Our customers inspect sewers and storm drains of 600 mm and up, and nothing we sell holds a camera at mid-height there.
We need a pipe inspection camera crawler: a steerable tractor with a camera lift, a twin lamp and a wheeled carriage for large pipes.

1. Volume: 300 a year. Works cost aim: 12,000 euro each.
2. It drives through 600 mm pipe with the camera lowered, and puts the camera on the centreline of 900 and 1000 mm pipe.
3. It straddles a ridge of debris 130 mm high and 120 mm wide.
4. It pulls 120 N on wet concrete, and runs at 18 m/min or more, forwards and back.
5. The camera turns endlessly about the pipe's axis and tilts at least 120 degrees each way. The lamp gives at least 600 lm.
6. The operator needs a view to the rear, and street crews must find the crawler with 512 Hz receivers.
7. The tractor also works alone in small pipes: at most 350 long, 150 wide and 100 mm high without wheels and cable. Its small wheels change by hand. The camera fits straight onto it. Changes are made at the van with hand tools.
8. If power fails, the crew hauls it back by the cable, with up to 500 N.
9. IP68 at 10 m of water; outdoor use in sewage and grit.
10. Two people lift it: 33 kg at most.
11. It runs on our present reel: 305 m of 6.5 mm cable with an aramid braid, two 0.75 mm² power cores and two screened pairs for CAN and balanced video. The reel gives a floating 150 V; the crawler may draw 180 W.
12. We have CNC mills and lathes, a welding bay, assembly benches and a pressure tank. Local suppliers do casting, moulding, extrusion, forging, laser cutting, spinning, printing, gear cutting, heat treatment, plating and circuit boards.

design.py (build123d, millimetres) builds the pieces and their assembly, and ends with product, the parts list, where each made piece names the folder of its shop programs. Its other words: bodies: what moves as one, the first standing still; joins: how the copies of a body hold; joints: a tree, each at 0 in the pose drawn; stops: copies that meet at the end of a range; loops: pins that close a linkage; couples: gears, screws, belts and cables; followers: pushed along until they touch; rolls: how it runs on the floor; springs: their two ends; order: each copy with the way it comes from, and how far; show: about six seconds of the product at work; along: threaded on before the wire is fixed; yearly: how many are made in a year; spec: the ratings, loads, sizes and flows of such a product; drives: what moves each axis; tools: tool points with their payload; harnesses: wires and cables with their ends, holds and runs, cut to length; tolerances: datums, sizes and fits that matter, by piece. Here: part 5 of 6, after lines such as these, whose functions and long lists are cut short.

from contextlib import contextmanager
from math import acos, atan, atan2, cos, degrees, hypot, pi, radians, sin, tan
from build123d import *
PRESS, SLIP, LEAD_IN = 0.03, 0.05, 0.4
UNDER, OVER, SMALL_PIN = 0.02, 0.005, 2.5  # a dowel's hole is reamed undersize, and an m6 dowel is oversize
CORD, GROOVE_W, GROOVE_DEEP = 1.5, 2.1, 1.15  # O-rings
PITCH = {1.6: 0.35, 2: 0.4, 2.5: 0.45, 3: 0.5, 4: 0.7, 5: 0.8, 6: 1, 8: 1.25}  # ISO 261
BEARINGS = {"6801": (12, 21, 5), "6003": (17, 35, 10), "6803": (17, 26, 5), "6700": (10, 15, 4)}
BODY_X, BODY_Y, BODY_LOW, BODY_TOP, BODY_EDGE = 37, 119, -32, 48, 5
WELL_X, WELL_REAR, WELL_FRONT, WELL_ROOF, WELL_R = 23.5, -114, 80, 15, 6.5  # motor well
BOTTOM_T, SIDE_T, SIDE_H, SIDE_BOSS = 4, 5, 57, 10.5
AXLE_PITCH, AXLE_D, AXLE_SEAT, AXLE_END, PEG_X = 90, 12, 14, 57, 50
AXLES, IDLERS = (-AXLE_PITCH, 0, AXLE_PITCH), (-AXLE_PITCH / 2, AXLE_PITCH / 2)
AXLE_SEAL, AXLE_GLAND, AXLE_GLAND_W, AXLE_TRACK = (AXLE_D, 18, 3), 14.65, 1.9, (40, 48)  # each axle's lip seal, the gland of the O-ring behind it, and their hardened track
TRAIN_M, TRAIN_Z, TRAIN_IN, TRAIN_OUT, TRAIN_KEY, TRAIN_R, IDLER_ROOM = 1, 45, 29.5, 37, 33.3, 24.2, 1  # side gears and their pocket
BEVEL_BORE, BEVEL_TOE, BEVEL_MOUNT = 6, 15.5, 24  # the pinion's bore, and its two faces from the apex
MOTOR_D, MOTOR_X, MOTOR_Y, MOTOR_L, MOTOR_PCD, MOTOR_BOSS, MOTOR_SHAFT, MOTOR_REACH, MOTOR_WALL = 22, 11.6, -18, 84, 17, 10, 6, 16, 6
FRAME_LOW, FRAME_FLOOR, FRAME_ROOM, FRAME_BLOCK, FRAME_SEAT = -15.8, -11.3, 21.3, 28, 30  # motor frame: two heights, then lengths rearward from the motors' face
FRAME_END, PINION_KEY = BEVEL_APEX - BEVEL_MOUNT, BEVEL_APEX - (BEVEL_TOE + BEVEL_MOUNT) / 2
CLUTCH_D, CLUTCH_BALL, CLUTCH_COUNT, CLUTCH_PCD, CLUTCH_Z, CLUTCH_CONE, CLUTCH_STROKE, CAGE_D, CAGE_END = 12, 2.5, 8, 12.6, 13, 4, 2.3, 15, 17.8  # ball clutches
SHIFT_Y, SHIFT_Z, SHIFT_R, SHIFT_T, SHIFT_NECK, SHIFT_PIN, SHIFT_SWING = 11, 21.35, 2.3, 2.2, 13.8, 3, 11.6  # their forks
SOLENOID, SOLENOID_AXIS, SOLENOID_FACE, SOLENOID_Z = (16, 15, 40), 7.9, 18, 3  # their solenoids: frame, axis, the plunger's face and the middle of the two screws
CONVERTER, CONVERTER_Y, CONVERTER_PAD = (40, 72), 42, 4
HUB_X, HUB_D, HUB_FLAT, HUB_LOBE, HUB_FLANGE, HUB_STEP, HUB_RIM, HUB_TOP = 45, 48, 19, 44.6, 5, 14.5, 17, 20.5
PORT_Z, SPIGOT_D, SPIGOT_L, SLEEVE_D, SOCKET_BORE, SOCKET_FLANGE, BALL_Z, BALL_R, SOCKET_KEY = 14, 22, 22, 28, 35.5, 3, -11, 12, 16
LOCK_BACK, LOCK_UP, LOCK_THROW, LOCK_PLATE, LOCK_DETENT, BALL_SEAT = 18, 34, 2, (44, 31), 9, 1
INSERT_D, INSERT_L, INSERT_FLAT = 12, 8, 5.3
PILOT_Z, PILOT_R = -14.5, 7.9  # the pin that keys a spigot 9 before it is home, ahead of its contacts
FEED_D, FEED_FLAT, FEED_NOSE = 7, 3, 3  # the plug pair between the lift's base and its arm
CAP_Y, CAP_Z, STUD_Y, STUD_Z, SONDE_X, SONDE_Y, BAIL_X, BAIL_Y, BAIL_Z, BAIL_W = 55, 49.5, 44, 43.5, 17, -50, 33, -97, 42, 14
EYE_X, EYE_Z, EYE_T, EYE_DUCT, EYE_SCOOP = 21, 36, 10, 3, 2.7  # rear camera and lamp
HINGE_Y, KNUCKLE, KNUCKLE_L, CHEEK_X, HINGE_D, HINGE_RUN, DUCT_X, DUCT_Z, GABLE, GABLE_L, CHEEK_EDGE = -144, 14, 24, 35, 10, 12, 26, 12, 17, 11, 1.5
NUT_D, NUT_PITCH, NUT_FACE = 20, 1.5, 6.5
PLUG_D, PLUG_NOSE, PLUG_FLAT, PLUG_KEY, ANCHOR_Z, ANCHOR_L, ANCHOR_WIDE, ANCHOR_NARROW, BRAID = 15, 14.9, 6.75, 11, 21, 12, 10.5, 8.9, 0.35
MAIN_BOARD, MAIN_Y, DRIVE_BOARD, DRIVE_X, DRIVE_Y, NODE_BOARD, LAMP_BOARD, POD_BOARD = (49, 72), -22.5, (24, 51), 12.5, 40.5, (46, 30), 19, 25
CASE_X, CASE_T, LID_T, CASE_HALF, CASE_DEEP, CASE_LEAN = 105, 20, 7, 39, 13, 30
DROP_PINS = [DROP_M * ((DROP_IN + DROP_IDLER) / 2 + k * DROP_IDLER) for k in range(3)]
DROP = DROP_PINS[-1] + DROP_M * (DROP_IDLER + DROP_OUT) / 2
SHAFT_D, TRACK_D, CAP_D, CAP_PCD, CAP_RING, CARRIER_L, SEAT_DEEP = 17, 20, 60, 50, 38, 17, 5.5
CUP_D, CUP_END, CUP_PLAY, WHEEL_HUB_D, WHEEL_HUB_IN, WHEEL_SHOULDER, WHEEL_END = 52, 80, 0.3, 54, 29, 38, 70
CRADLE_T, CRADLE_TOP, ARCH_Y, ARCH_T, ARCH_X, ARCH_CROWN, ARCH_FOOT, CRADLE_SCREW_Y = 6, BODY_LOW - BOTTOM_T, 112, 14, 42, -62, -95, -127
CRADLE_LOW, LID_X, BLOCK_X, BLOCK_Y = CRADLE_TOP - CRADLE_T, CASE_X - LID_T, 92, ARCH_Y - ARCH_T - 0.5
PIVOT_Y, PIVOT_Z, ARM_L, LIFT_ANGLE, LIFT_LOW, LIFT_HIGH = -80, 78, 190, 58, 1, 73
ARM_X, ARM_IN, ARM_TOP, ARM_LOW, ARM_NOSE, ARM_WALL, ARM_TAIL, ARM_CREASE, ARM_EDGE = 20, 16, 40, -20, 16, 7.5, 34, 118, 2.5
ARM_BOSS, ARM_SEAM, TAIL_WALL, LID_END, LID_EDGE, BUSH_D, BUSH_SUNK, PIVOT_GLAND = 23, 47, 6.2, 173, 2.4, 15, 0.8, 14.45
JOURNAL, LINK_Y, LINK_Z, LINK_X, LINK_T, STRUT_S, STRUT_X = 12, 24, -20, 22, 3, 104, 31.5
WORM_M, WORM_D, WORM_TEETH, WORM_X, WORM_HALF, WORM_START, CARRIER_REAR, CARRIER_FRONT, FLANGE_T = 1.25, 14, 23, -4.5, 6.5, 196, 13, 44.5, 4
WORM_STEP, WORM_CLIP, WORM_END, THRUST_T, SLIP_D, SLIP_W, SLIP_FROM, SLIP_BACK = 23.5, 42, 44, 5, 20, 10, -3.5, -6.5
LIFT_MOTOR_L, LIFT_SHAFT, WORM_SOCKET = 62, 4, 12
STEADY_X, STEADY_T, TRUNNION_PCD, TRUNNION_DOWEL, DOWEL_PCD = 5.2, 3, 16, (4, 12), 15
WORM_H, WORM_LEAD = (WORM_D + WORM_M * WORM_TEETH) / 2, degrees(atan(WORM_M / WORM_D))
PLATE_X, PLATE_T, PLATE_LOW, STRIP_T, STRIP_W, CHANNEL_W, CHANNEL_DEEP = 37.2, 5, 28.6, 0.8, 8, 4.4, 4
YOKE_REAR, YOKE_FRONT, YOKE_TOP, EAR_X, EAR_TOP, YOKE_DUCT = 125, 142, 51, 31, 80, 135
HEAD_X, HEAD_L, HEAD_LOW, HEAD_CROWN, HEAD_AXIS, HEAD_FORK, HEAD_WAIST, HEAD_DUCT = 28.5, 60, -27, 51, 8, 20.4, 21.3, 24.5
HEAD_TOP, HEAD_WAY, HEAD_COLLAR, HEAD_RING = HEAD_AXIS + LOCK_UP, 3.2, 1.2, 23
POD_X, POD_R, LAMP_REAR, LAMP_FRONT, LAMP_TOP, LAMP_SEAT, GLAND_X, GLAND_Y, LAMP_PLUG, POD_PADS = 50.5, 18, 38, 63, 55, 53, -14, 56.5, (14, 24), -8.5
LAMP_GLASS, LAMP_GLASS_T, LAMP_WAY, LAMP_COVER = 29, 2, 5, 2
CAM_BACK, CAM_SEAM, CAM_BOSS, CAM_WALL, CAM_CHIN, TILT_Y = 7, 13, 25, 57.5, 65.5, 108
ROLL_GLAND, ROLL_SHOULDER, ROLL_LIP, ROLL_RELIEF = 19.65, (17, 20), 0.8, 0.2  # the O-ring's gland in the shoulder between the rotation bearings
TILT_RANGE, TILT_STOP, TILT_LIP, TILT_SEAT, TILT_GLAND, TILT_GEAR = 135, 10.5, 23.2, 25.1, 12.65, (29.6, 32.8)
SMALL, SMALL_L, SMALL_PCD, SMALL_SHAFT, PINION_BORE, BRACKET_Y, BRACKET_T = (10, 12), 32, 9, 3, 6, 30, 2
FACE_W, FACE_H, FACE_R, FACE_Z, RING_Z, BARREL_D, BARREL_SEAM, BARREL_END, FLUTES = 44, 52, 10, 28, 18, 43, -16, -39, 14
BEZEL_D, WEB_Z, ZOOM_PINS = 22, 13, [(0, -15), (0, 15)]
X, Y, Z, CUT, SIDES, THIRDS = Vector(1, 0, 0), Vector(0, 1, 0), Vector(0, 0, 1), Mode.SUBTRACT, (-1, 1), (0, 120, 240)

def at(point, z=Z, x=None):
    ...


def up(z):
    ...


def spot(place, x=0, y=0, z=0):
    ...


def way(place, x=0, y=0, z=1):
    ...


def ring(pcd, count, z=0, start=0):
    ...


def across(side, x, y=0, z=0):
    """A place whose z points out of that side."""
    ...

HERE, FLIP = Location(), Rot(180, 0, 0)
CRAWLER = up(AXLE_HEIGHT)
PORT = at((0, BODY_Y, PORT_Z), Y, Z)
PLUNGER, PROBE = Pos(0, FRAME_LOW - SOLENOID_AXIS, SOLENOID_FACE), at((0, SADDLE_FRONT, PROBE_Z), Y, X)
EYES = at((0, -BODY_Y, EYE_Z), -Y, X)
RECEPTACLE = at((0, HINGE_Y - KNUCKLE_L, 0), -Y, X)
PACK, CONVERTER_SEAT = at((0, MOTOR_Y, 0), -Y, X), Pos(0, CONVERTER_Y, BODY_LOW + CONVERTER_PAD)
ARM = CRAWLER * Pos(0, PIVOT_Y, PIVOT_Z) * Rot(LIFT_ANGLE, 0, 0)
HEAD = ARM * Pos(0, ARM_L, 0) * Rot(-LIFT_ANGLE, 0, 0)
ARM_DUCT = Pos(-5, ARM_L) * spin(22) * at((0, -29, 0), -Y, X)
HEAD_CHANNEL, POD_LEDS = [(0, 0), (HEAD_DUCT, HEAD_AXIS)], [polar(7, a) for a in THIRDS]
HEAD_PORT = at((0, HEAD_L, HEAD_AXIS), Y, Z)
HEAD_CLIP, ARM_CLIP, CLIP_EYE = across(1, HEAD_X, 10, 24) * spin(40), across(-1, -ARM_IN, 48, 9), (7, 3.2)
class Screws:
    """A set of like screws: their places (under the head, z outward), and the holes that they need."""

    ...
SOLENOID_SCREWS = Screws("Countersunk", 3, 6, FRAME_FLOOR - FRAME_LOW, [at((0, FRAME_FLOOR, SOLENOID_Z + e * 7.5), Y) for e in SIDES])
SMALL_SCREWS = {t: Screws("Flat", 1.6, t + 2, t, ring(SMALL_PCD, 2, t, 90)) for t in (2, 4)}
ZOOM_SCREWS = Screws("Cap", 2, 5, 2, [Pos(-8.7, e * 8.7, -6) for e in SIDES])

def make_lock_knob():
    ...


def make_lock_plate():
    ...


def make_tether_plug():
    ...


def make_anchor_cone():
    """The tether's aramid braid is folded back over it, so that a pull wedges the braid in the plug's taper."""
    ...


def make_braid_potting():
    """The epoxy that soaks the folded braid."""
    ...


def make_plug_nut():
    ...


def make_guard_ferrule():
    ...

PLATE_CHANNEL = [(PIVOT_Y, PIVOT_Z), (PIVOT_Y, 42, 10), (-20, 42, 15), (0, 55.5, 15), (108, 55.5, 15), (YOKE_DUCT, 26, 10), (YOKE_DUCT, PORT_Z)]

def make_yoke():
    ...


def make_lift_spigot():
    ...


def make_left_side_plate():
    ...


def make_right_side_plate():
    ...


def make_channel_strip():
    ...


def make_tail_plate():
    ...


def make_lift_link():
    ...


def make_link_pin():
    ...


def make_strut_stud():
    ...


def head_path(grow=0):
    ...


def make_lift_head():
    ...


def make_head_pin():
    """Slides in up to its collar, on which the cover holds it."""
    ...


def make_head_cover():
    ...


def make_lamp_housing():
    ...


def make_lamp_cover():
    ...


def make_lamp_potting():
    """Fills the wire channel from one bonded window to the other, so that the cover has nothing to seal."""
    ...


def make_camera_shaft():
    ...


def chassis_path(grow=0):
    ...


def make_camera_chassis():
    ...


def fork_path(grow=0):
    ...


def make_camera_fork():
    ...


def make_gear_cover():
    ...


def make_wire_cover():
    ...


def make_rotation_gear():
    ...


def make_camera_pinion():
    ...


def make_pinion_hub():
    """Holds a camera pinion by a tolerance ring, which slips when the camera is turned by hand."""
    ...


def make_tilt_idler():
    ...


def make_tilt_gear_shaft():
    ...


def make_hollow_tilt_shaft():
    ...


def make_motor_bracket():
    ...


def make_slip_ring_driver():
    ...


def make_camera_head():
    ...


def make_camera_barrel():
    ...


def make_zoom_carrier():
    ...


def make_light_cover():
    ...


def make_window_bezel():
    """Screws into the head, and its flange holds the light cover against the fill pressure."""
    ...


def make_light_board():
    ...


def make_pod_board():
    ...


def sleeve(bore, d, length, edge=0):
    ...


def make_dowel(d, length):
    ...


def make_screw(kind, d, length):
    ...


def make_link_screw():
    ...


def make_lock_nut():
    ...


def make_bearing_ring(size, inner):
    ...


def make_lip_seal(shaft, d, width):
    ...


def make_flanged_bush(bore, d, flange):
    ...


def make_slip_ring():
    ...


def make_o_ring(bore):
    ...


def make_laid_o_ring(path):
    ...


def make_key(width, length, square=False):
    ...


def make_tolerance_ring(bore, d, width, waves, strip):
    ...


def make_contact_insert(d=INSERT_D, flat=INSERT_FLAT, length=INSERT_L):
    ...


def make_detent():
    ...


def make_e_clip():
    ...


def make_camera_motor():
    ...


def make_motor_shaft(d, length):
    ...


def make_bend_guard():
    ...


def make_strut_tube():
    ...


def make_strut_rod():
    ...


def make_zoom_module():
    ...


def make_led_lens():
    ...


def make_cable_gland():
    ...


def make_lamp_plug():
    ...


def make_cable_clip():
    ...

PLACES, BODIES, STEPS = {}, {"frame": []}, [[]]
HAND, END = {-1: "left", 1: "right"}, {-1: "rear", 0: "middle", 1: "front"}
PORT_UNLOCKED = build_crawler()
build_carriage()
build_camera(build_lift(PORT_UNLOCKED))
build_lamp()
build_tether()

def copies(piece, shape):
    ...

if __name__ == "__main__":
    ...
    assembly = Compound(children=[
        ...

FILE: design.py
        *copies("Cap screw M2.5x6", make_screw("Cap", 2.5, 6)),  # Cap screw M2.5x6
        *copies("Tail plate", make_tail_plate()),  # Tail plate
        *copies("Lift head", make_lift_head()),  # Lift head
        *copies("Head pin", make_head_pin()),  # Head pin
        *copies("Strut stud", make_strut_stud()),  # Strut stud
        *copies("Lift link", make_lift_link()),  # Lift link
        *copies("Link bush", make_flanged_bush(5, 7, 11)),  # Link bush
        *copies("Link pin", make_link_pin()),  # Link pin
        *copies("Strut rod", make_strut_rod()),  # Strut rod
        *copies("Strut tube", make_strut_tube()),  # Strut tube
        *copies("Short spacer", sleeve(5.2, 8, 3)),  # Short spacer
        *copies("E-clip", make_e_clip()),  # E-clip
        *copies("Link screw", make_link_screw()),  # Link screw
        *copies("Yoke", make_yoke()),  # Yoke
        *copies("Lift spigot", make_lift_spigot()),  # Lift spigot
        *copies("O-ring 19.5", make_o_ring(19.5)),  # O-ring 19.5
        *copies("Contact plug", make_contact_insert()),  # Contact plug
        *copies("Buffer", sleeve(0, 10, 3)),  # Buffer
        *copies("Left side plate", make_left_side_plate()),  # Left side plate
        *copies("Countersunk screw M3x12", make_screw("Countersunk", 3, 12)),  # Countersunk screw M3x12
        *copies("Countersunk screw M4x12", make_screw("Countersunk", 4, 12)),  # Countersunk screw M4x12
        *copies("Link nut", make_lock_nut()),  # Link nut
        *copies("Right side plate", make_right_side_plate()),  # Right side plate
        *copies("Channel strip", make_channel_strip()),  # Channel strip
        *copies("Head cover", make_head_cover()),  # Head cover
        *copies("Head O-ring", make_laid_o_ring(head_path)),  # Head O-ring
        *copies("Detent", make_detent()),  # Detent
        *copies("Detent ball", Sphere(1.5)),  # Detent ball
        *copies("Dowel 2.5x6", make_dowel(SMALL_PIN, 6)),  # Dowel 2.5x6
        *copies("Lock knob", make_lock_knob()),  # Lock knob
        *copies("O-ring 9.5", make_o_ring(9.5)),  # O-ring 9.5
        *copies("Lock plate", make_lock_plate()),  # Lock plate
        *copies("Camera fork", make_camera_fork()),  # Camera fork
        *copies("Camera motor", make_camera_motor()),  # Camera motor
        *copies("Camera motor shaft", make_motor_shaft(SMALL_SHAFT, 9)),  # Camera motor shaft
        *copies("Flat screw M1.6x6", make_screw("Flat", 1.6, 6)),  # Flat screw M1.6x6
        *copies("Flat screw M1.6x4", make_screw("Flat", 1.6, 4)),  # Flat screw M1.6x4
        *copies("Camera head", make_camera_head()),  # Camera head
        *copies("Zoom carrier", make_zoom_carrier()),  # Zoom carrier
        *copies("Zoom camera module", make_zoom_module()),  # Zoom camera module
        *copies("Cap screw M2x5", make_screw("Cap", 2, 5)),  # Cap screw M2x5
        *copies("Light board", make_light_board()),  # Light board
        *copies("LED lens", make_led_lens()),  # LED lens
        *copies("Laser", sleeve(0, 4, 5)),  # Laser
        *copies("Camera barrel", make_camera_barrel()),  # Camera barrel
        *copies("O-ring 36.5", make_o_ring(36.5)),  # O-ring 36.5
        *copies("Light cover", make_light_cover()),  # Light cover
        *copies("Window bezel", make_window_bezel()),  # Window bezel
        *copies("Camera window", sleeve(0, 22, 2)),  # Camera window
        *copies("O-ring 10", make_o_ring(10)),  # O-ring 10
        *copies("Bearing 6700 inner ring", make_bearing_ring("6700", inner=True)),  # Bearing 6700 inner ring
        *copies("Bearing 6700 outer ring", make_bearing_ring("6700", inner=False)),  # Bearing 6700 outer ring
        *copies("Tilt gear shaft", make_tilt_gear_shaft()),  # Tilt gear shaft
        *copies("Hollow tilt shaft", make_hollow_tilt_shaft()),  # Hollow tilt shaft
        *copies("Dowel 3x8", make_dowel(3, 8)),  # Dowel 3x8
        *copies("Tilt idler", make_tilt_idler()),  # Tilt idler
        *copies("Camera pinion", make_camera_pinion()),  # Camera pinion
        *copies("Pinion hub", make_pinion_hub()),  # Pinion hub
        *copies("Small tolerance ring", make_tolerance_ring(PINION_BORE - 1, PINION_BORE, 2.5, 8, 0.1)),  # Small tolerance ring
        *copies("Camera chassis", make_camera_chassis()),  # Camera chassis
        *copies("Chassis O-ring", make_laid_o_ring(chassis_path)),  # Chassis O-ring
        *copies("Bearing 6803 inner ring", make_bearing_ring("6803", inner=True)),  # Bearing 6803 inner ring
        *copies("Bearing 6803 outer ring", make_bearing_ring("6803", inner=False)),  # Bearing 6803 outer ring
        *copies("Camera seal", make_lip_seal(20, 26, 4)),  # Camera seal
        *copies("Camera shaft", make_camera_shaft()),  # Camera shaft
        *copies("O-ring 17", make_o_ring(17)),  # O-ring 17
        *copies("Shim ring", sleeve(17.05, 19.9, 0.5)),  # Shim ring
        *copies("Key 2x5", make_key(2, 5)),  # Key 2x5
        *copies("Rotation gear", make_rotation_gear()),  # Rotation gear
        *copies("Slip ring", make_slip_ring()),  # Slip ring
        *copies("Slip ring rotor", sleeve(0, 5.1, 11.5)),  # Slip ring rotor
        *copies("Motor bracket", make_motor_bracket()),  # Motor bracket
        *copies("Slip ring driver", make_slip_ring_driver()),  # Slip ring driver
        *copies("Cap screw M2.5x10", make_screw("Cap", 2.5, 10)),  # Cap screw M2.5x10
        *copies("Fork O-ring", make_laid_o_ring(fork_path)),  # Fork O-ring
        *copies("Gear cover", make_gear_cover()),  # Gear cover
        *copies("Wire cover", make_wire_cover()),  # Wire cover
        *copies("Lamp housing", make_lamp_housing()),  # Lamp housing
        *copies("Cable gland", make_cable_gland()),  # Cable gland
        *copies("Pod board", make_pod_board()),  # Pod board
        *copies("Lamp window", sleeve(0, LAMP_GLASS, LAMP_GLASS_T)),  # Lamp window
        *copies("Lamp potting", make_lamp_potting()),  # Lamp potting
        *copies("Lamp cover", make_lamp_cover()),  # Lamp cover
        *copies("Cap screw M4x20", make_screw("Cap", 4, 20)),  # Cap screw M4x20
        *copies("Lamp plug", make_lamp_plug()),  # Lamp plug
        *copies("Cable clip", make_cable_clip()),  # Cable clip
        *copies("Tether plug", make_tether_plug()),  # Tether plug
        *copies("O-ring 6.5", make_o_ring(6.5)),  # O-ring 6.5
        *copies("Anchor cone", make_anchor_cone()),  # Anchor cone
        *copies("Braid potting", make_braid_potting()),  # Braid potting
        *copies("O-ring 12.5", make_o_ring(12.5)),  # O-ring 12.5
        *copies("Plug nut", make_plug_nut()),  # Plug nut
        *copies("Bend guard", make_bend_guard()),  # Bend guard
        *copies("Guard ferrule", make_guard_ferrule()),  # Guard ferrule
    ])

# ---- Pieces
ALU, INOX, SHEET_INOX, GEAR_STEEL = "aluminium 6061-T6", "stainless steel 303", "stainless steel 316", "alloy steel 42CrMo4"
MADE = {
    (ALU, "#8e8a84 anodised aluminium"): ["Body", "Bottom cover", "Motor frame", "Motor saddle", "Bearing spacer", "Left cheek", "Right cheek", "Cradle block", "Cradle gusset", "Gear case", "Case lid", "Mirrored case lid",
                                  "Wheel hub", "Skid arm", "Skid shoe", "Yoke", "Left side plate", "Right side plate", "Lift arm", "Arm lid", "Tail plate", "Worm carrier", "Lift motor flange", "Lift head",
                                  "Camera chassis", "Camera fork", "Gear cover", "Wire cover", "Camera barrel", "Motor bracket", "Zoom carrier"],
    (ALU, "#1c1c1e anodised aluminium"): ["Top cover", "Lock plate", "Lamp housing", "Lamp cover", "Window bezel", "Port cap"],
    (INOX, "stainless steel"): ["Side cover", "Bail bar", "Lift stud", "Fork pin", "Hub adapter", "Hub pin", "Release cap", "Ring cover", "Socket sleeve", "Lock knob",
                                "Rear camera housing", "Knuckle", "Receptacle", "Tether plug", "Plug nut", "Guard ferrule", "Seal carrier", "Bearing cap", "Coupling", "Wheel shaft",
                                "Cradle screw", "Lift spigot", "Keyed trunnion", "Hollow trunnion", "Slip hub", "Strut stud", "Head pin", "Camera shaft", "Tilt gear shaft", "Hollow tilt shaft",
                                "Camera head", "Camera pinion", "Pinion hub", "Lock pin", "Anchor cone"],
    (SHEET_INOX, "stainless steel"): ["Cradle plate", "Lift link", "Channel strip", "Head cover", "Slip ring driver"],
    ("stainless steel 420", "stainless steel"): ["Axle", "Drive axle", "Link pin"],  # the axles are induction-hardened
    ("stainless steel 304", "stainless steel"): ["Hub spring", "Lock pin spring"],
    (GEAR_STEEL, "blackened steel"): ["Axle gear", "Body idler", "Input gear", "Wheel gear", "Drop idler"],
    ("bearing steel 100Cr6", "blackened steel"): ["Clutch hub", "Clutch sleeve"],
    ("case-hardening steel 16MnCr5", "blackened steel"): ["Worm", "Pinion shaft"],
    ("phosphor bronze", "bronze"): ["Lock ring", "Hinge pin", "Clutch fork", "Rotation gear", "Tilt idler"],
    ("aluminium 5052-H32", "#8e8a84 anodised aluminium"): ["Rim", "Rim flange"],
    ("acetal (POM)", "black plastic"): ["Sonde cover"],
    ("acrylic", "clear"): ["Light cover"],
    ("FR4", "green plastic"): ["Main board", "Drive board", "Node board"],
    ("FR4", "white plastic"): ["Light board", "Lamp board", "Pod board"],
}


def thread(male, d, start, end, place=HERE, pitch=None):
    return {"male": male, "d": d, "pitch": pitch or PITCH[d], "from": spot(place, z=start), "to": spot(place, z=end)}


def unit(name, material, finish, grams, *threads, **words):
    return {"bought": name, "material": material, "finish": finish, "grams": grams, **({"threads": threads} if threads else {}), **words}


def face_threads(places, d=2, depth=5, start=0):
    return [thread(False, d, -start, -depth, place) for place in places]


DRIVE_MOTOR = "brushless four-pole planetary gear motor 22 mm, 36 V 60 W, 104:1, 150 rpm, 2.4 N m, with Hall encoder"
PULL_SOLENOID = "open-frame pull solenoid 40 x 16 x 15, plunger 7, 24 V 5 W (4 W continuous), stroke 10, pulls 1.5 N and holds 15 N (12 N continuous), with return spring of 2.5 N (0.2 N/mm)"
LIFT_GEAR_MOTOR = "planetary gear motor 22 mm, 12 V 10 W, 316:1, 25 rpm, 0.8 N m, with encoder and suppression"
CAMERA_MOTOR = "micro metal gear motor 12 x 10, 12 V 2 W, 1000:1, 30 rpm, 0.18 N m (0.25 peak), with encoder and suppression"
DETENT = "smooth spring plunger 4 x 5 with a 3 mm ball, stainless, stroke 0.8, 6 N"
STRUT = "stainless gas spring with eyes 3/10, stroke 40, length 121, 80 N"
SLIP_RING = "capsule slip ring 10 mm, 6 ways, 2 A, gold contacts"
RESIN = "two-part epoxy potting resin"
MOTOR_THREADS = face_threads(ring(MOTOR_PCD, 3, 0, 90))
PIECES = {
    **{name: {"folder": name.lower().replace(" ", "_"), "material": material, "finish": finish} for (material, finish), names in MADE.items() for name in names},
    **{name: {"bought": f"{Screws.KINDS[name.split()[0]]} {name.split()[-1]}", "material": "stainless steel A4", "finish": "stainless steel"} for name in PLACES if " screw M" in name},
    **{s.name: unit(f"countersunk screw ISO 7046 M{s.d} x {s.length}, stainless", "stainless steel A4", "stainless steel", 0.1, thread(True, s.d, -1, -s.length)) for s in SMALL_SCREWS.values()},
    **{name: {"bought": f"BEARING {name.split()[1]}"} for name in PLACES if name.startswith("Bearing 6")},
    **{name: {"bought": f"ORING {name.split()[1]}x{CORD}", "material": "rubber NBR"} for name in PLACES if name.startswith("O-ring")},
    **{f"Bearing 6700 {which} ring": unit("thin section ball bearing 6700-2RS, 10 x 15 x 4", "bearing steel", "steel", 0.9) for which in ("inner", "outer")},
    **{f"Needle bearing {bore} {part}": unit(f"drawn cup needle bearing {size}", material, "bright steel", grams)
       for bore, size, cup, needles in ((8, "HK0808, 8 x 12 x 8", 1.49, 1.22), (12, "HK1210, 12 x 16 x 10", 2.53, 2.07))
       for part, material, grams in (("housing ring", "case-hardened sheet steel", cup), ("rolling part", "bearing steel 100Cr6 needles in a steel cage", needles))},
    **{f"Thrust bearing {part}": unit("grooved thrust ball bearing F8-16M, 8 x 16 x 5", "bearing steel", "steel", 2) for part in ("housing ring", "rolling part")},
    **{f"Dowel {d}x{n}": unit(f"hardened dowel pin {d} m6 x {n}, stainless, ISO 8734", "hardened stainless steel", "ground steel", round(d * d * n * 0.0061, 1))
       for d, n in ((SMALL_PIN, 6), (3, 6), (3, 8), (3, 16), TRUNNION_DOWEL, (8, 16), (8, 22))},
    **{f"Key {w}x{n}": unit(f"parallel key DIN6885 {form} {w} x {w} x {n}, stainless", "stainless steel", "bright steel", round(w * w * n * 0.0075, 1))
       for form, w, n in (("A", 2, 5), ("A", 2, 8), ("B", 4, 6), ("B", 4, 8), ("A", 4, 14), ("A", 5, 10), ("A", 5, 12), ("A", 5, 25))},  # the 2 x 5 key is a stock one ground back from 6 long
    **{f"Circlip {d}": unit(f"shaft circlip DIN 471 {d} x {t}", "spring steel", "blackened steel", grams, flexible=True) for d, t, grams in ((8, 0.8, 0.2), (12, 1, 0.5), (17, 1, 0.8))},
    **{f"{name} O-ring": unit(f"O-ring {bore} x 1.5, NBR 70", "rubber NBR", "black rubber", round(bore * 0.007, 1))
       for name, bore in (("Side", 180), ("Top", 133), ("Bottom", 152), ("Duct", 27.5), ("Case", 150), ("Arm", 140), ("Head", 29.5), ("Chassis", 69), ("Fork", 66))},
    **{f"Bronze bush 8x{n}": unit(f"sintered bronze bush 8 x 12 x {n}, bore sized to E7 after pressing", "sintered bronze", "bronze", round(0.42 * n, 1)) for n in (8, 12)},
    "Axle seal": unit("rotary shaft seal 12 x 18 x 3, NBR", "rubber NBR", "black rubber", 0.8),
    "Carriage seal": unit("rotary shaft seal 20 x 28 x 4, NBR", "rubber NBR", "black rubber", 2),
    "Camera seal": unit("rotary shaft seal 20 x 26 x 4, NBR, low friction", "rubber NBR", "black rubber", 1.6),
    "Pivot bush": unit("flanged plain bush 12 x 15 x 4, flange 18, plastic", "acetal (POM)", "dark grey plastic", 0.5),
    "Link bush": unit("flanged plain bush 5 x 7 x 4, flange 11, plastic", "acetal (POM)", "dark grey plastic", 0.2),
    "Short spacer": unit("spacer sleeve 5.2 x 8 x 3, stainless", "stainless steel", "stainless steel", 0.7),
    "Thrust washer": unit("shim ring 12 x 18 x 0.5, steel, DIN 988", "spring steel", "steel", 0.5),
    "Tolerance ring": unit("corrugated tolerance ring 18 x 20 x 10, split, slips at 13 N m", "stainless spring steel", "stainless steel", 1.5, flexible=True),
    "Small tolerance ring": unit("corrugated tolerance ring 5 x 6 x 2.5, split, slips at 0.25 N m", "stainless spring steel", "stainless steel", 0.03, flexible=True),
    "Worm wheel": unit("throated worm wheel, module 1.25, 23 teeth, one start, right hand, aluminium bronze CuAl10Fe5Ni5", "aluminium bronze", "bronze", 34),
    "Detent": unit(DETENT, "stainless steel", "stainless steel", 0.3),
    "Detent ball": unit(DETENT, "hardened stainless steel", "stainless steel", 0.1),
    "E-clip": {"bought": "DIN6799 4", "material": "stainless spring steel", "finish": "stainless steel", "flexible": True},
    "Thermal pad": unit("self-adhesive silicone gap pad 20 x 20 x 3.5, 3 W/mK", "silicone", "grey rubber", 4),
    "Board spacer": unit("aluminium spacer 2.7 x 5 x 3", "aluminium", "aluminium", 0.1),
    "Shim ring": unit("shim ring 17 x 20 x 0.5", "stainless steel", "steel", 0.3),
    "Hub washer": unit("large washer ISO 7093 M8, 8.4 x 24 x 2, stainless", "stainless steel", "stainless steel", 6),
    "Lock ball": {"bought": "BALL 4", "material": "stainless steel"},
    "Set screw": {"bought": "ISO4026 M5x16", "material": "stainless steel A4", "finish": "stainless steel"},
    "Link nut": {"bought": "ISO7040 M5", "material": "stainless steel A4", "finish": "stainless steel"},
    "Link screw": unit("shoulder screw 5 x 10, M4, stainless, thread lock", "stainless steel", "stainless steel", 4, thread(True, 4, -2, -8)),
    "Thumb screw": unit("knurled thumb screw M6 x 40, stainless with black knob", "stainless steel", "black plastic", 14, thread(True, 6, 0, -40)),
    "Buffer": unit("self-adhesive rubber buffer 10 x 3", "rubber EPDM", "black rubber", 0.3),
    "Fill valve": unit("flat-capped pressure fill valve M5 with bonded seal", "stainless steel", "stainless steel", 3.5, thread(True, 5, 0, -5)),
    "Tyre": unit("block-tread tyre 230 x 58 for a 120 mm split rim, foam filled, 75 kg", "rubber", "black rubber", 1050),
    "Bevel wheel": unit("bevel gear of a 3:1 set, module 1, 45 teeth, hardened, bore 12 H7 with DIN 6885 keyway", "hardened steel", "steel", 54),
    "Bevel pinion": unit("bevel gear of a 3:1 set, module 1, 15 teeth, hardened, bore 6 H7 with DIN 6885 keyway", "hardened steel", "steel", 7),
    "Bevel spacer": unit("spacer ring 12 x 15 x 2, ground steel", "steel", "steel", 1),
    "Clutch ball": {"bought": f"BALL {CLUTCH_BALL}", "material": "bearing steel"},
    "Spring pin": unit("spring pin ISO 8752 2 x 18", "spring steel", "blackened steel", 0.3),
    "Thermistor": unit("NTC thermistor probe 3 x 10, 10 kohm, with leads", "epoxy", "black plastic", 0.2),
    "Lamp potting": unit(RESIN, "epoxy resin", "black plastic", 1.1),
    "Braid potting": unit(RESIN, "epoxy resin", "black plastic", 0.15),
    "Drive motor": unit(DRIVE_MOTOR, "steel", "blackened steel", 205, *MOTOR_THREADS),
    "Drive motor shaft": unit(DRIVE_MOTOR, "hardened steel", "steel", 5),
    "Solenoid": unit(PULL_SOLENOID, "steel", "zinc steel", 43, *face_threads(SOLENOID_SCREWS.places, 3, SOLENOID_SCREWS.length + 1, SOLENOID_SCREWS.grip)),
    "Solenoid plunger": unit(PULL_SOLENOID, "steel", "nickel", 11),
    "Solenoid spring": unit(PULL_SOLENOID, "spring steel", "steel", 0.3, flexible=True),
    "Converter": unit("isolated DC-DC converter on a base plate, 43 to 154 V in, 36 V 6.7 A out, 240 W, fused and current-limited", "aluminium", "black plastic", 85),
    "Lift motor": unit(LIFT_GEAR_MOTOR, "steel", "blackened steel", 130, *MOTOR_THREADS),
    "Lift motor shaft": unit(LIFT_GEAR_MOTOR, "hardened steel", "steel", 2),
    "Camera motor": unit(CAMERA_MOTOR, "steel", "steel", 11, *face_threads(ring(SMALL_PCD, 2, 0, 90), 1.6, 3)),
    "Camera motor shaft": unit(CAMERA_MOTOR, "hardened steel", "steel", 1),
    "Strut tube": unit(STRUT, "stainless steel", "dark grey paint", 20),
    "Strut rod": unit(STRUT, "stainless steel", "chrome", 5),
    "Slip ring": unit(SLIP_RING, "plastic", "black plastic", 3),
    "Slip ring rotor": unit(SLIP_RING, "plastic", "gold", 1),
    "Contact socket": unit("sealed connector insert 12 mm with a key flat, 6 sockets, 250 V 5 A", "PBT", "black plastic", 2),
    "Contact plug": unit("sealed connector insert 12 mm with a key flat, 6 pins, 250 V 5 A", "PBT", "black plastic", 2),
    "Feed socket": unit("right-angle connector insert 7 mm with a key flat and leads, 6 sockets, 60 V 5 A", "PBT", "black plastic", 0.6),
    "Feed plug": unit("connector insert 7 mm with a key flat, 6 pins, 60 V 5 A", "PBT", "black plastic", 0.6),
    "Bend guard": unit("spring-reinforced rubber hose 7 x 13, 300 long", "rubber NBR", "black rubber", 45),
    "Rear camera": unit("colour camera module 12 mm, 12 V 0.5 W, balanced PAL", "plastic", "dark grey plastic", 4),
    "Zoom camera module": unit("zoom block camera module, 10x optical, 12 V 2 W, balanced PAL", "plastic", "black plastic", 40, *face_threads(ZOOM_SCREWS.on(up(-2)))),
    "Laser": unit("red laser diode with lens 4 mm, 2.2 V 20 mA, class 2", "brass", "brass", 0.4),
    "LED lens": unit("LED lens 9 mm, 30 degrees", "acrylic", "clear", 0.2),
    "Sonde coil": unit("sonde coil 512 Hz on a ferrite rod, 5 x 34, 12 V", "ferrite and copper", "copper", 4),
    "Wire grommet": unit("sealing grommet 1.5 x 4.5 x 2 for a 4 mm hole, NBR", "rubber NBR", "black rubber", 0.1),
    "Rear window": unit("toughened glass window 21 x 1.5", "glass", "clear", 1.3),
    "Lamp window": unit("toughened glass window 29 x 2", "glass", "clear", 3.3),
    "Camera window": unit("toughened glass window 22 x 2, coated", "glass", "clear", 1.9),
    "Cable gland": unit("cable gland M6, cable 2 to 3.5 mm, IP68", "stainless steel", "blackened steel", 3, thread(True, 6, 0, -4)),
    "Lamp socket": unit("circular connector M8, 3 pins, short panel type, 60 V 3 A, IP68", "stainless steel", "nickel", 4, thread(True, 8, 0, -5, pitch=0.5), thread(True, 8, 2, 7, pitch=1)),
    "Lamp plug": unit("circular cable plug M8, 3 pins, angled, moulded, 60 V 3 A, IP68", "plastic", "black plastic", 5, thread(False, 8, 2.5, 7, pitch=1)),
    "Cable clip": unit("nylon P-clip 3.5 mm, 6 wide, M3", "nylon", "black plastic", 0.3),
    "Wire clip": unit("self-adhesive nylon wire clip 2.5 mm, base 12 x 12", "nylon", "black plastic", 0.3),
}

for name, threads in {
    "Receptacle": [thread(True, NUT_D, 8, 17, pitch=NUT_PITCH)],
    "Plug nut": [thread(False, NUT_D, NUT_FACE, 16.5, pitch=NUT_PITCH)],
    "Camera barrel": [thread(True, 38, -13.7, -8, pitch=1)],
    "Camera head": [thread(False, 38, -13.5, -8, pitch=1), thread(False, BEZEL_D, WEB_Z, RING_Z, pitch=1)],
    "Window bezel": [thread(True, BEZEL_D, WEB_Z, RING_Z + 1, pitch=1)],
    "Lift stud": [thread(True, 4, -1.4, -6)],
    "Top cover": [thread(False, 4, 0, -7.5, across(s, BODY_X, STUD_Y, STUD_Z)) for s in SIDES],
    "Link pin": [thread(True, 5, PLATE_X + 3.8, PLATE_X + PLATE_T + 7.5)],
    "Strut stud": [thread(True, 5, ARM_X - 1.8, ARM_X - 12)],
    "Lift arm": [thread(False, 5, start, -13.6, across(s, ARM_X, STRUT_S)) for s, start in zip(SIDES, (0, ARM_IN - ARM_X))],
    "Cradle screw": [thread(True, 6, -2, -15)],
    "Right cheek": [thread(False, 6, 0, -12, at((0, CRADLE_SCREW_Y, CRADLE_TOP), -Z))],
}.items():
    PIECES[name]["threads"] = threads


# ISO 286 bands
K6, R7 = {10: [0, 0.01], 17: [0, 0.012]}, [-0.004, 0.014]  # R7 from the size as drawn
M7 = {15: [-0.018, 0], 21: [-0.021, 0], 26: [-0.021, 0], 35: [-0.025, 0]}


def rounds(d, size, *points, ra=0.8, **words):
    """Round features, each by a point on its axis, or by its z on the piece's own axis."""
    return [{"at": point if isinstance(point, tuple) else (0, 0, point), "d": d, "size": size, "ra": ra, **words} for point in points]


def bearing_seats(size, *points):
    d = BEARINGS[size][1]
    return rounds(d, M7[d], *points, position=0.05)


def press_round(d, *points):
    """One side of a press fit, with a band of under half its interference."""
    return rounds(d, [0, 0.014 if d < 19 else 0.025], *points)


def dowel_holes(d, *points, **words):
    return rounds(d - UNDER, "H7", *points, **words)


def seal_tracks(d, *points):
    return rounds(d, "h8", *points, ra=0.4)


def planes(place, *points):
    return [{"at": point, "place": place} for point in points]


def both(x, y=0, z=0):
    return [(s * x, y, z) for s in SIDES]


def socket_bores(y, z):
    """The bores of a camera socket's sleeve and of its knob."""
    return rounds(SOCKET_BORE, "H8", (0, y - 2, z)) + rounds(12, "H8", (0, y - LOCK_BACK, z + LOCK_UP - 10))


SPIGOT_FIT = rounds(SPIGOT_D - SLIP, "h7", -6) + rounds(19.5, "h9", -2)
FEATURES = {
    "Body": bearing_seats("6801", *[p for y in AXLES for p in both(TRAIN_IN - 2.5, y)]) + dowel_holes(8, *[p for y in IDLERS for p in both(TRAIN_IN - 3, y)])
            + socket_bores(BODY_Y, PORT_Z) + planes(0.05, (33, 40, BODY_LOW)),
    "Bottom cover": planes(0.05, (33, 40, BODY_LOW), (33, 40, CRADLE_TOP)),
    "Cradle gusset": planes(0.05, (66, 0, CRADLE_LOW)),
    "Side cover": bearing_seats("6801", *[(y, 0, 3) for y in AXLES]) + rounds(AXLE_GLAND, "H8", *[(y, 0, 6) for y in AXLES])
                  + rounds(AXLE_SEAL[1], "H8", *[(y, 0, SIDE_BOSS - 2) for y in AXLES]) + rounds(8 + SLIP, "H8", *[(y, 0, 2.5) for y in IDLERS]),
    "Motor frame": bearing_seats("6801", *both(MOTOR_X, z=FRAME_SEAT + 9)) + rounds(MOTOR_BOSS + SLIP, "H7", *both(MOTOR_X, z=3), position=0.05)
                   + rounds(SHIFT_PIN + SLIP, "H9", *both(FRAME_ROOM + 1, SHIFT_Y, SHIFT_Z)) + planes(0.03, (0, WELL_ROOF, FRAME_END - 5)),
    "Pinion shaft": rounds(12, "js6", FRAME_SEAT + 9, SHIFT_Z, ra=0.4) + rounds(BEVEL_BORE - UNDER, "js6", PINION_KEY) + rounds(CAGE_D, "h8", CLUTCH_Z + 3) + rounds(CLUTCH_D + 0.15, "H9", CLUTCH_Z + 2),
    "Clutch hub": rounds(CLUTCH_D, "h8", MOTOR_WALL + 3),
    "Clutch sleeve": rounds(CLUTCH_PCD + CLUTCH_BALL, "H7", CLUTCH_Z + 3) + rounds(12.15, "H9", SHIFT_Z),
    "Clutch fork": rounds(SHIFT_PIN + SLIP, "H9", *both(SHIFT_NECK / 2 + 1, SHIFT_Y, SHIFT_Z)),
    **dict.fromkeys(("Axle", "Drive axle"), rounds(AXLE_D, "js6", TRAIN_IN - 2.5, TRAIN_OUT + 9, ra=0.4) + press_round(AXLE_SEAT + PRESS, TRAIN_KEY) + rounds(3 - UNDER, [0, UNDER], (-4, 0, PEG_X))),
    "Axle gear": press_round(AXLE_SEAT, 3),
    **dict.fromkeys(("Body idler", "Drop idler"), rounds(12, "H7", 4)),
    **dict.fromkeys(("Input gear", "Wheel gear", "Rotation gear"), rounds(SHAFT_D + 0.02, "H7", 3)),
    "Wheel hub": rounds(SHAFT_D + 0.02, "H7", WHEEL_END - 10),
    "Gear case": bearing_seats("6801", CASE_DEEP + 2.5) + bearing_seats("6003", (DROP, 0, CASE_T - 3)) + dowel_holes(8, *[(u, 0, CASE_DEEP + 3) for u in DROP_PINS]),
    **dict.fromkeys(("Case lid", "Mirrored case lid"), bearing_seats("6003", *[(u, 0, 3 - LID_T) for u in (0, DROP)]) + rounds(8 + SLIP, "H8", *[(u, 0, -2.5) for u in DROP_PINS])),
    "Seal carrier": rounds(35, "H7", 2.5) + rounds(TRACK_D + 0.65, "H8", 9, ra=0.4) + rounds(28, "H8", CARRIER_L - 2),
    "Bearing cap": rounds(35, "H7", 2.5),
    "Coupling": rounds(SHAFT_D, K6[SHAFT_D], -LID_T) + rounds(12, "js6", CASE_DEEP + 2.5) + seal_tracks(TRACK_D, 2 - LID_T - CARRIER_L),
    "Wheel shaft": rounds(SHAFT_D, K6[SHAFT_D], -LID_T) + seal_tracks(TRACK_D, CASE_T + CARRIER_L - 2),
    "Hub adapter": press_round(34 + 2 * PRESS, HUB_RIM - 1) + rounds(AXLE_D + SLIP, "H8", 9) + rounds(31.6, "H9", 12),
    "Release cap": rounds(31.5, "h9", 13) + rounds(25, "h9", 18),
    "Ring cover": press_round(34, HUB_RIM - 1) + rounds(25.1, "H9", 19),
    "Socket sleeve": rounds(SLEEVE_D, "h8", -20) + rounds(SPIGOT_D, "H8", -5) + rounds(SOCKET_BORE - SLIP, "h8", -0.6) + dowel_holes(3, (-SOCKET_KEY, 0, 1.5), (BALL_R, 0, PILOT_Z)),
    "Lock ring": rounds(SLEEVE_D + 0.1, "H8", -20),
    "Lock knob": rounds(12 - SLIP, "h8", -6.5),
    "Hinge pin": press_round(HINGE_D + PRESS, KNUCKLE - 3) + rounds(HINGE_RUN - SLIP, "h8", KNUCKLE + 1),
    **{f"{HAND[s].capitalize()} cheek": rounds(HINGE_RUN, "H8", (s * (KNUCKLE + 4), HINGE_Y, 0)) for s in SIDES},
    "Knuckle": press_round(HINGE_D, *both(KNUCKLE - 3, z=-KNUCKLE_L)) + rounds(17, "H8", -3),
    "Receptacle": rounds(17 - SLIP, "h8", -3.7) + rounds(PLUG_D, "H8", 14),
    "Tether plug": rounds(PLUG_D - SLIP, "h8", 16.3),
    "Lift spigot": press_round(18 + PRESS, 9) + SPIGOT_FIT,
    "Yoke": press_round(18, (0, YOKE_REAR + 3, PORT_Z)),
    **dict.fromkeys(("Hollow trunnion", "Head pin"), seal_tracks(JOURNAL - SLIP, ARM_IN + 2)),
    "Keyed trunnion": seal_tracks(JOURNAL - SLIP, ARM_IN + 2) + dowel_holes(TRUNNION_DOWEL[0], *[(0, s * DOWEL_PCD / 2, PLATE_X - 3) for s in SIDES], position=0.03),
    "Left side plate": rounds(TRUNNION_DOWEL[0] + UNDER, "H7", *[(-PLATE_X - 2, PIVOT_Y + s * DOWEL_PCD / 2, PIVOT_Z) for s in SIDES], position=0.03),
    "Slip hub": rounds(JOURNAL, "H7", 2) + rounds(SLIP_D - SLIP, "h7", SLIP_FROM - 0.8),
    "Link pin": rounds(5 - SLIP, "h8", 28),
    "Lift link": rounds(7, "H7", *[(u, 0, LINK_T / 2) for u in (0, ARM_L)]),
    "Lift arm": rounds(PIVOT_GLAND, "H8", (5 - ARM_BOSS, 0, 0), *both(ARM_X - 5, ARM_L)) + rounds(BUSH_D, "H7", (2.5 - ARM_BOSS, 0, 0), *both(ARM_X - 2.5, ARM_L))
                + planes(0.05, *both(ARM_X - BUSH_SUNK, ARM_L, 8.6)),
    "Arm lid": rounds(PIVOT_GLAND, "H8", (ARM_BOSS - 5, 0, 0)) + rounds(BUSH_D, "H7", (ARM_BOSS - 2.5, 0, 0)),
    "Lift head": rounds(JOURNAL, "H7", *both(HEAD_FORK + 2)) + socket_bores(HEAD_L, HEAD_AXIS) + planes(0.05, *both(HEAD_FORK, z=10)),
    "Worm": rounds(12, "h5", CARRIER_REAR + 5, ra=0.2) + rounds(8, "h5", WORM_STEP + 9, ra=0.2),
    "Worm carrier": rounds(16 - PRESS, R7, (WORM_X, CARRIER_REAR + 5, WORM_H), position=0.05) + rounds(12 - PRESS, R7, (WORM_X, WORM_STEP + 9, WORM_H), position=0.05)
                    + rounds(BUSH_D, "H7", (STEADY_X - 2, 0, 0), position=0.05),
    "Camera shaft": rounds(17, K6[17], 20, ra=0.4) + seal_tracks(20, 9) + SPIGOT_FIT,
    "Camera chassis": bearing_seats("6803", (0, CAM_BACK + 7, 0), (0, CAM_BOSS - 2.5, 0)) + rounds(ROLL_GLAND, "H8", (0, sum(ROLL_SHOULDER) / 2, 0)),
    "Camera fork": bearing_seats("6700", *both(TILT_SEAT + 1.5, TILT_Y)) + rounds(TILT_GLAND, "H8", *both(TILT_LIP + 0.8, TILT_Y)),
    **dict.fromkeys(("Tilt gear shaft", "Hollow tilt shaft"), press_round(8 + PRESS, FACE_W / 2 - 2) + rounds(10, K6[10], TILT_SEAT + 2, ra=0.4)),
    "Camera head": press_round(8, *both(FACE_W / 2 - 2)),
}
TOLERANCES = {name: {"general": "ISO 2768-mK", "features": features} for name, features in FEATURES.items()}

# ---- Electrics
# The reel gives a fixed, floating 150 V, limited to 2.5 A and watched by an insulation monitor. 305 m of tether (14.2 ohm) leave 130 V at the rated 1.4 A.
# Rails: 36 V, 4 A at most (the main board turns the motors down to keep to it) from the isolated converter on the bottom cover, so that no supply current flows in the signals' ground; 12 V, 2.5 A from the main board; 3.3 V, 0.1 A on main and node boards.
# Fuses: 3 A for each drive, 0.5 A for each clutch, 3.15 A for the front socket (2.2 A at most), 0.5 A for rear camera, rear lamp and sonde; on each node board 1.5 A for the onward bus and 1.5 A for the lamps.
# Drive motors (1.7 A, limited to 2.4 A) and Hall sensors: an L6235PD on each drive board, its slug cooled into the body, by the motor leads. The thermistor in their saddle turns them down from 80 C.
# Clutch solenoids: a switch each on the main board, which pulls them in at 36 V (0.31 A) while the motor creeps, and holds them at 59% duty (21 V, 3.9 W).
# Lift motor (0.8 A) with its encoder, and the twin lamp (0.7 A, dimmed to 0.3 A while the lift runs): the arm's node board, by the lift motor lead and the lamp leads; the lift feed brings 12 V and CAN.
# Camera motors with their encoders, LEDs, lasers and zoom module: the camera's node board, behind the head feed and the slip ring.
# Rear camera, rear lamp and sonde: the main board, by a lead each. Its line driver sends the video up the tether. CAN and video are twisted pairs as far as the camera's node board.
# All three CAN nodes lie behind the main board's fuses and clamps.
# Body, arm and camera each have a pressure sensor and an accelerometer: these give pitch and roll, the lift's angle, and which way is up for the camera.
# Stop: the button on the operator's pendant cuts the tether's supply, and both clutches open. The body's accelerometer cuts the drives when the nose rears up on a snagged tether.
LINE = ["CANH", "CANL", "LINE_P", "LINE_N"]
TETHER, INLET = ["VIN", "RTN", *LINE], ["+36V", "GND", *LINE]
BUS = ["+12V", "GND", "CANH", "CANL", "VID_P", "VID_N"]
FRONT = ["+12V_BUS", "GND", "CANH_IN", "CANL_IN", "VID_P", "VID_N"]  # the same, behind the main board's fuses and clamps
DRIVE_LINK = ["+36V", "GND", "+3V3", "EN", "DIR", "TACHO", "CLUTCH"]
MOTOR_LEAD = ["U", "V", "W", "+3V3", "GND", "H1", "H2", "H3"]
SERVO_LEAD = ["M1", "M2", "+3V3", "GND", "ENC1", "ENC2"]
LAMP_LEAD = ["+12V", "LAMP", "LASER"]
REAR_LEAD = ["+12V", "GND", "REAR_P", "REAR_N"]
COLOURS = ["red", "black", "yellow", "green", "white", "blue", "grey", "violet"]
M8_CORES = {1: "brown", 3: "blue"}  # the lamp's supply and return; a three-pole M8 to IEC 61076-2-104 has the contacts 1, 3 and 4
LIGHT_PADS, HARNESSES = 14.2, []


def points(frame, *places):
    return [spot(frame, *place) for place in places]


def plug(board, ref, **words):
    return {"board": board, "ref": ref, **words}


def lead(on, frame, place, out, row):
    return {"on": on, "by": "lead", "at": spot(frame, *place), "out": way(frame, *out), "row": way(frame, *row), "pitch": 0.9}


def cups(on, face, count=6, by="solder", pcd=5, empty=None):
    """The contacts in the back of a connector, wired as soon as it is fitted; empty: a place that has none."""
    return {"on": on, "after": on, "by": by, "at": face.position, "out": way(face), "pins": {str(k): spot(face * pin) for k, pin in enumerate(ring(pcd, count), 1) if k != empty}}


def held(by, frame, place, along, **words):
    """A hold; glue is the epoxy that pots and seals a duct."""
    return {"by": by, "at": spot(frame, *place), "along": way(frame, *along), **words}


def clipped(piece):
    return held(f"{piece}-1", PLACES[piece][0], (0, *CLIP_EYE), X, after=f"{piece}-1")


def wires(nets, gauge=30, amps=0.1, heavy=2, ends="ab", thin=30, onto=range(1, 9)):
    """Wires from pin to like pin, or onto the pins named; the first ones are heavy and carry the current."""
    return [[net, f"{ends[0]}.{k}", f"{ends[1]}.{pin}", f"AWG{gauge if k <= heavy else thin} PTFE flex {colour}", amps if k <= heavy else 0.02]
            for k, (net, colour, pin) in enumerate(zip(nets, COLOURS, onto), 1) if net]


def channel(nets, name, onward=False):
    return [net if net in ("GND", "+3V3") else f"{net}_{name}" + f">{net}" * onward for net in nets]


def fused(nets, name, onward=False):
    """The same nets, with the supply taken from behind a fuse."""
    return channel(nets[:1], name, onward) + nets[1:]


def twisted(*via):
    return {"via": list(via), "cover": "twisted"}


def harness(name, after, a, b, via, conductors, **holds):
    run = ["a", *via, "b"]
    pairs = any(wire[0].endswith("_P") for wire in conductors)
    HARNESSES.append({"name": name, "after": after, "ends": {"a": a, "b": b}, "holds": holds, "runs": [twisted(*run) if pairs else run], "wires": conductors})
    return HARNESSES[-1]


def wire_crawler():
    main, duct, on = "Main board-1", EYE_Z - EYE_DUCT, lambda *places: points(CRAWLER, *places)
    HARNESSES.append({
        "name": "Inlet", "after": main,
        "ends": {"a": cups("Contact plug-1", CRAWLER * RECEPTACLE * up(4 - INSERT_L) * FLIP), "b": plug(main, "J1", by="screw", out=-Y),
                 "c": {"on": "Converter-1", "by": "Micro-Fit 2x2", "at": spot(CRAWLER * CONVERTER_SEAT, 0, 7 - CONVERTER[1] / 2, 7.5), "out": -Y, "row": X}},
        "holds": {"cheek": held("glue", CRAWLER, (DUCT_X / 2, -123.5, DUCT_Z / 2), (-DUCT_X, 0, DUCT_Z), on="Right cheek-1", after="@receptacle"),
                  "fork": {"at": spot(CRAWLER, 0, -110, DUCT_Z), "along": Y},
                  "roof": held("glue", CRAWLER, (0, -AXLE_PITCH, 22), Y, on="Body-1"),
                  "wall": held("tape", CRAWLER, (0, WELL_REAR + 2, -15), -Z, on="Body-1"),
                  **{name: held("glue", CRAWLER * PACK, (0, FRAME_LOW - 1.7, z), Z, on="Motor frame-1") for name, z in (("behind the forks", 36), ("before the forks", 14))}},
        "runs": [twisted("a", 74, *on((1, HINGE_Y - 5, 0), (9, HINGE_Y, 0), (21, HINGE_Y, 0), (DUCT_X, HINGE_Y + 6, 0), (DUCT_X - 2, -124, 1)), "cheek",
                         25, *on((5, -122, 10), (0, -116, DUCT_Z)), "fork"),
                 twisted("fork", 25, "roof", 34, *on((0, -76, 24)), "b"),
                 ["fork", 33, *on((0, -104, 4)), "wall", 70, *on((0, -100, -27), (0, -78, -25)), "behind the forks", 22, "before the forks", 64, *on((0, -22, -27), (0, -14, -22), (0, -6, -28), (0, -4, -15), (0, -2, -20)), "c"]],
        "wires": [["VIN", "a.1", "c.1", "AWG24 PTFE flex 600 V orange", 1.4], ["RTN", "a.2", "c.2", "AWG24 PTFE flex 600 V brown", 1.4],
                  ["+36V", "c.3", "b.1", "AWG20 PTFE flex red", 4], ["GND", "c.4", "b.2", "AWG20 PTFE flex black", 4], *wires([None, None, *LINE], thin=26)]})
    for k, s in enumerate(SIDES, 1):
        drive, side = f"Drive board-{k}", HAND[s].capitalize()
        harness(f"{side} drive link", drive, plug(main, f"J{k + 2}", keyed="by label"), plug(drive, "J1", keyed="by label"), [32, *on((s * 17, 7, 37.5))], wires(channel(DRIVE_LINK, side[0], True), 24, 1.8, thin=28))
        harness(f"{side} motor lead", drive, lead(f"Drive motor-{k}", CRAWLER, (s * MOTOR_X, MOTOR_Y + MOTOR_L, 0), Y, X), plug(drive, "J2", keyed="by label"),
                [55, *on((s * DRIVE_X, 73, 8), (s * DRIVE_X, 73, 28), (s * DRIVE_X, 68, 36))], wires(MOTOR_LEAD, 24, 1.7, 3, thin=28))
        x = s * DRIVE_X - 6.5
        harness(f"{side} clutch lead", drive, lead(f"Solenoid-{k}", CRAWLER * PACK, (s * (MOTOR_X + 4), FRAME_LOW - 3, SOLENOID_FACE - SOLENOID[2]), -Z, X), plug(drive, "J3", keyed="by label"),
                [25, *on((s * 18, 11, -13)), "motor", 115 + 5 * s, *on((s * 20, 60, -9), (x, 69.5, -5), (x, 70, 20), (x, 70, 32), (x, 63, 39))], wires(["COIL", "CLUTCH"], 28),
                motor=held("tape", CRAWLER, (s * (MOTOR_X + 8.5), 25, -8.5), Y, on=f"Drive motor-{k}", after=f"Clutch fork-{k}"))
    harness("Front socket lead", "Drive board-2", plug(main, "J2"), cups("Contact socket-1", CRAWLER * PORT * up(-SPIGOT_L - INSERT_L) * FLIP),
            [100, *on((0, 17, 38), (0, 62, 38), (0, 71, 28), (0, 74, 16), (0, 81, PORT_Z))], wires([a if a == b else f"{a}>{b}" for a, b in zip(FRONT, BUS)], 24, 2.2))
    harness("Thermistor lead", "Drive board-2", lead("Thermistor-1", CRAWLER * PROBE, (0, 0, 0), Z, X), plug(main, "J8", keyed="by label"),
            [135, *on((-1, 68.5, 13), (-2.5, 68.5, 24), (-2.5, 67.5, 36), (-3, 58, 38), (-3, 20, 38))], wires(["MOTOR_T", "GND"], amps=0.02))
    harness("Rear camera lead", main, lead("Rear camera-1", CRAWLER * EYES, (-EYE_X, 0, -8), -Z, X), plug(main, "J5", fitted_in_place=True),
            [65, *on((-EYE_X, -100, duct), (-EYE_X, -78, duct), (-16, -60, 36))], wires(fused(REAR_LEAD, "AUX")))
    harness("Rear lamp lead", main, plug("Lamp board-1", "J1", out=Y, after="Lamp board-1"), plug(main, "J6", fitted_in_place=True),
            [75, *on((EYE_X, -104, duct), (EYE_X, -78, duct), (15, -60, 36))], wires(["+12V>+12V_AUX", "LAMP"], 28, 0.15))
    harness("Sonde lead", "Drive board-2", plug(main, "J7", fitted_in_place=True), lead("Sonde coil-1", CRAWLER, (SONDE_X, SONDE_Y + 14, BODY_TOP - 2), Y, X),
            [76, *on((10, 3, 35), (-4, -4, 33), (-4, -20, 33), (11, -30, 35)), "grommet", 8], wires(["COIL", None, "SONDE"]),
            grommet=held("Wire grommet-1", PLACES["Wire grommet"][0], (0, 0, 0.8), Z, after="Sonde coil-1"))


def wire_lift():
    node, on, x = "Node board-1", lambda *places: points(ARM, *places), PLATE_X + PLATE_T - (CHANNEL_DEEP + STRIP_T) / 2
    bends = [(x, *corner[:2]) for corner in reversed(PLATE_CHANNEL[2:-1])]
    potted = lambda y, z: held("glue", CRAWLER, (x, y, z), Y, on="Right side plate-1")
    harness("Lift feed", "Contact plug-2", cups("Contact plug-2", CRAWLER * PORT * up(INSERT_L - SPIGOT_L)), cups("Feed socket-1", CRAWLER * at((x, PIVOT_Y, PIVOT_Z - FEED_FLAT), -Z, Y), by="lead", pcd=2),
            [134, *points(CRAWLER, (0, 128, PORT_Z), (8, YOKE_DUCT, PORT_Z), (35, YOKE_DUCT, PORT_Z), *bends[:2]), "front", 143, *points(CRAWLER, *bends[2:]), "rear",
             68, *points(CRAWLER, (x, PIVOT_Y + 10, 42), (x, PIVOT_Y + 3, 45), (x, PIVOT_Y, 52))], wires(BUS, 24, 2.2), front=potted(100, bends[1][2]), rear=potted(-40, bends[3][2]))
    harness("Trunnion lead", node, cups("Feed plug-1", PLACES["Feed plug"][0] * FLIP, pcd=3.4), plug(node, "J1", fitted_in_place=True),
            [62, *on((18, -1, 0), (11, 5, 0), (10.5, 18, 0)), "lid", 125, *on((11, 75, 4), (11, 104, 11), (10, 122, 15))], wires(BUS, 24, 2.2), lid=clipped("Wire clip"))
    harness("Lift motor lead", node, lead("Lift motor-1", ARM, (WORM_X, CARRIER_FRONT + FLANGE_T + LIFT_MOTOR_L, WORM_H), Y, Z), plug(node, "J3", keyed="by label"),
            [45, *on((-3, 118, 25), (7, 120, 24), (9, 116, 16))], wires(channel(SERVO_LEAD, "A"), 28, 0.8))
    harness("Lamp socket lead", node, plug(node, "J5"), cups("Lamp socket-1", ARM * across(1, ARM_X - 5, *LAMP_PLUG) * FLIP, 4, pcd=3.4, empty=2),
            [120, *on((8, 144, 0), (12, 118, 6), (13, 104, 15)), "lid", 62, *on((12, 50, 22), (10, 24, 22))], wires(fused(LAMP_LEAD[:2], "LAMP", True), 28, 0.7, onto=M8_CORES),
            lid=held("tape", ARM, (ARM_IN - 1, 70, WORM_H), Y, on="Arm lid-1", after="Lamp socket-1"))
    harness("Head feed", "@left head pin", plug(node, "J2", fitted_in_place=True, keyed="by label"), cups("Contact socket-2", HEAD * HEAD_PORT * up(-SPIGOT_L - INSERT_L) * FLIP),
            [100, *on((7, 156, 4), (3, 159, -8)), *points(ARM * ARM_DUCT, (0, 0, -5), (0, 0, -22)), *on((-13, ARM_L, 0), (-22, ARM_L, 0)), "head",
             40, *points(HEAD, (-22, *HEAD_CHANNEL[1]), (-8, *HEAD_CHANNEL[1]))], wires(fused(BUS, "OUT", True), 28, 0.8),
            head=held("tape", HEAD, (HEAD_WAY / 2 - HEAD_X, HEAD_DUCT / 2, HEAD_AXIS / 2), (0, *HEAD_CHANNEL[1]), on="Lift head-1"))
    pod = lambda s: points(HEAD, *[(u, LAMP_FRONT - (LAMP_WAY + LAMP_GLASS_T) / 2, z) for u, z in ((GLAND_X + s * 7, 46.5), (s * 28, 46.5), (s * 32.4, 41), (s * 32.4, 18), (s * 37, 12.5))])
    HARNESSES.append({
        "name": "Lamp lead", "after": "Pod board-2",
        "ends": {"m": {"on": "Lamp socket-1", "drawn": "Lamp plug-1", "by": "M8 3", "at": spot(PLACES["Lamp plug"][0], 16, 0, 12.5), "out": way(ARM, *Y), "after": "Lamp plug-1"},
                 "s": {"on": "Cable gland-1", "by": "strip", "at": spot(HEAD, GLAND_X, GLAND_Y, LAMP_TOP - 2), "along": -Z, "body": "lift head"},
                 "l": plug("Pod board-1", "J1"), "r": plug("Pod board-2", "J1")},
        "holds": {"clip": clipped("Cable clip")},
        "runs": [["m", 200, *on((37, 104, 26), (34, 170, 16)), "clip", 140, *points(HEAD, (30, 32, 52), (14, 48, 82), (-8, 55, 80), (GLAND_X, GLAND_Y, 64)), "s"], ["s", 70, *pod(-1), "l"], ["s", 100, *pod(1), "r"]],
        "cables": [{"kind": "2x0.14 black PUR robot cable", "d": 3.4, "from": "m", "to": "s", "cores": [[net, str(pin), str(k), M8_CORES[pin], 0.7] for k, (net, pin) in enumerate(zip(LAMP_LEAD, M8_CORES), 1)]}],
        "wires": wires(LAMP_LEAD[:2], 28, 0.35, ends="sl") + wires(LAMP_LEAD[:2], 28, 0.35, ends="sr")})
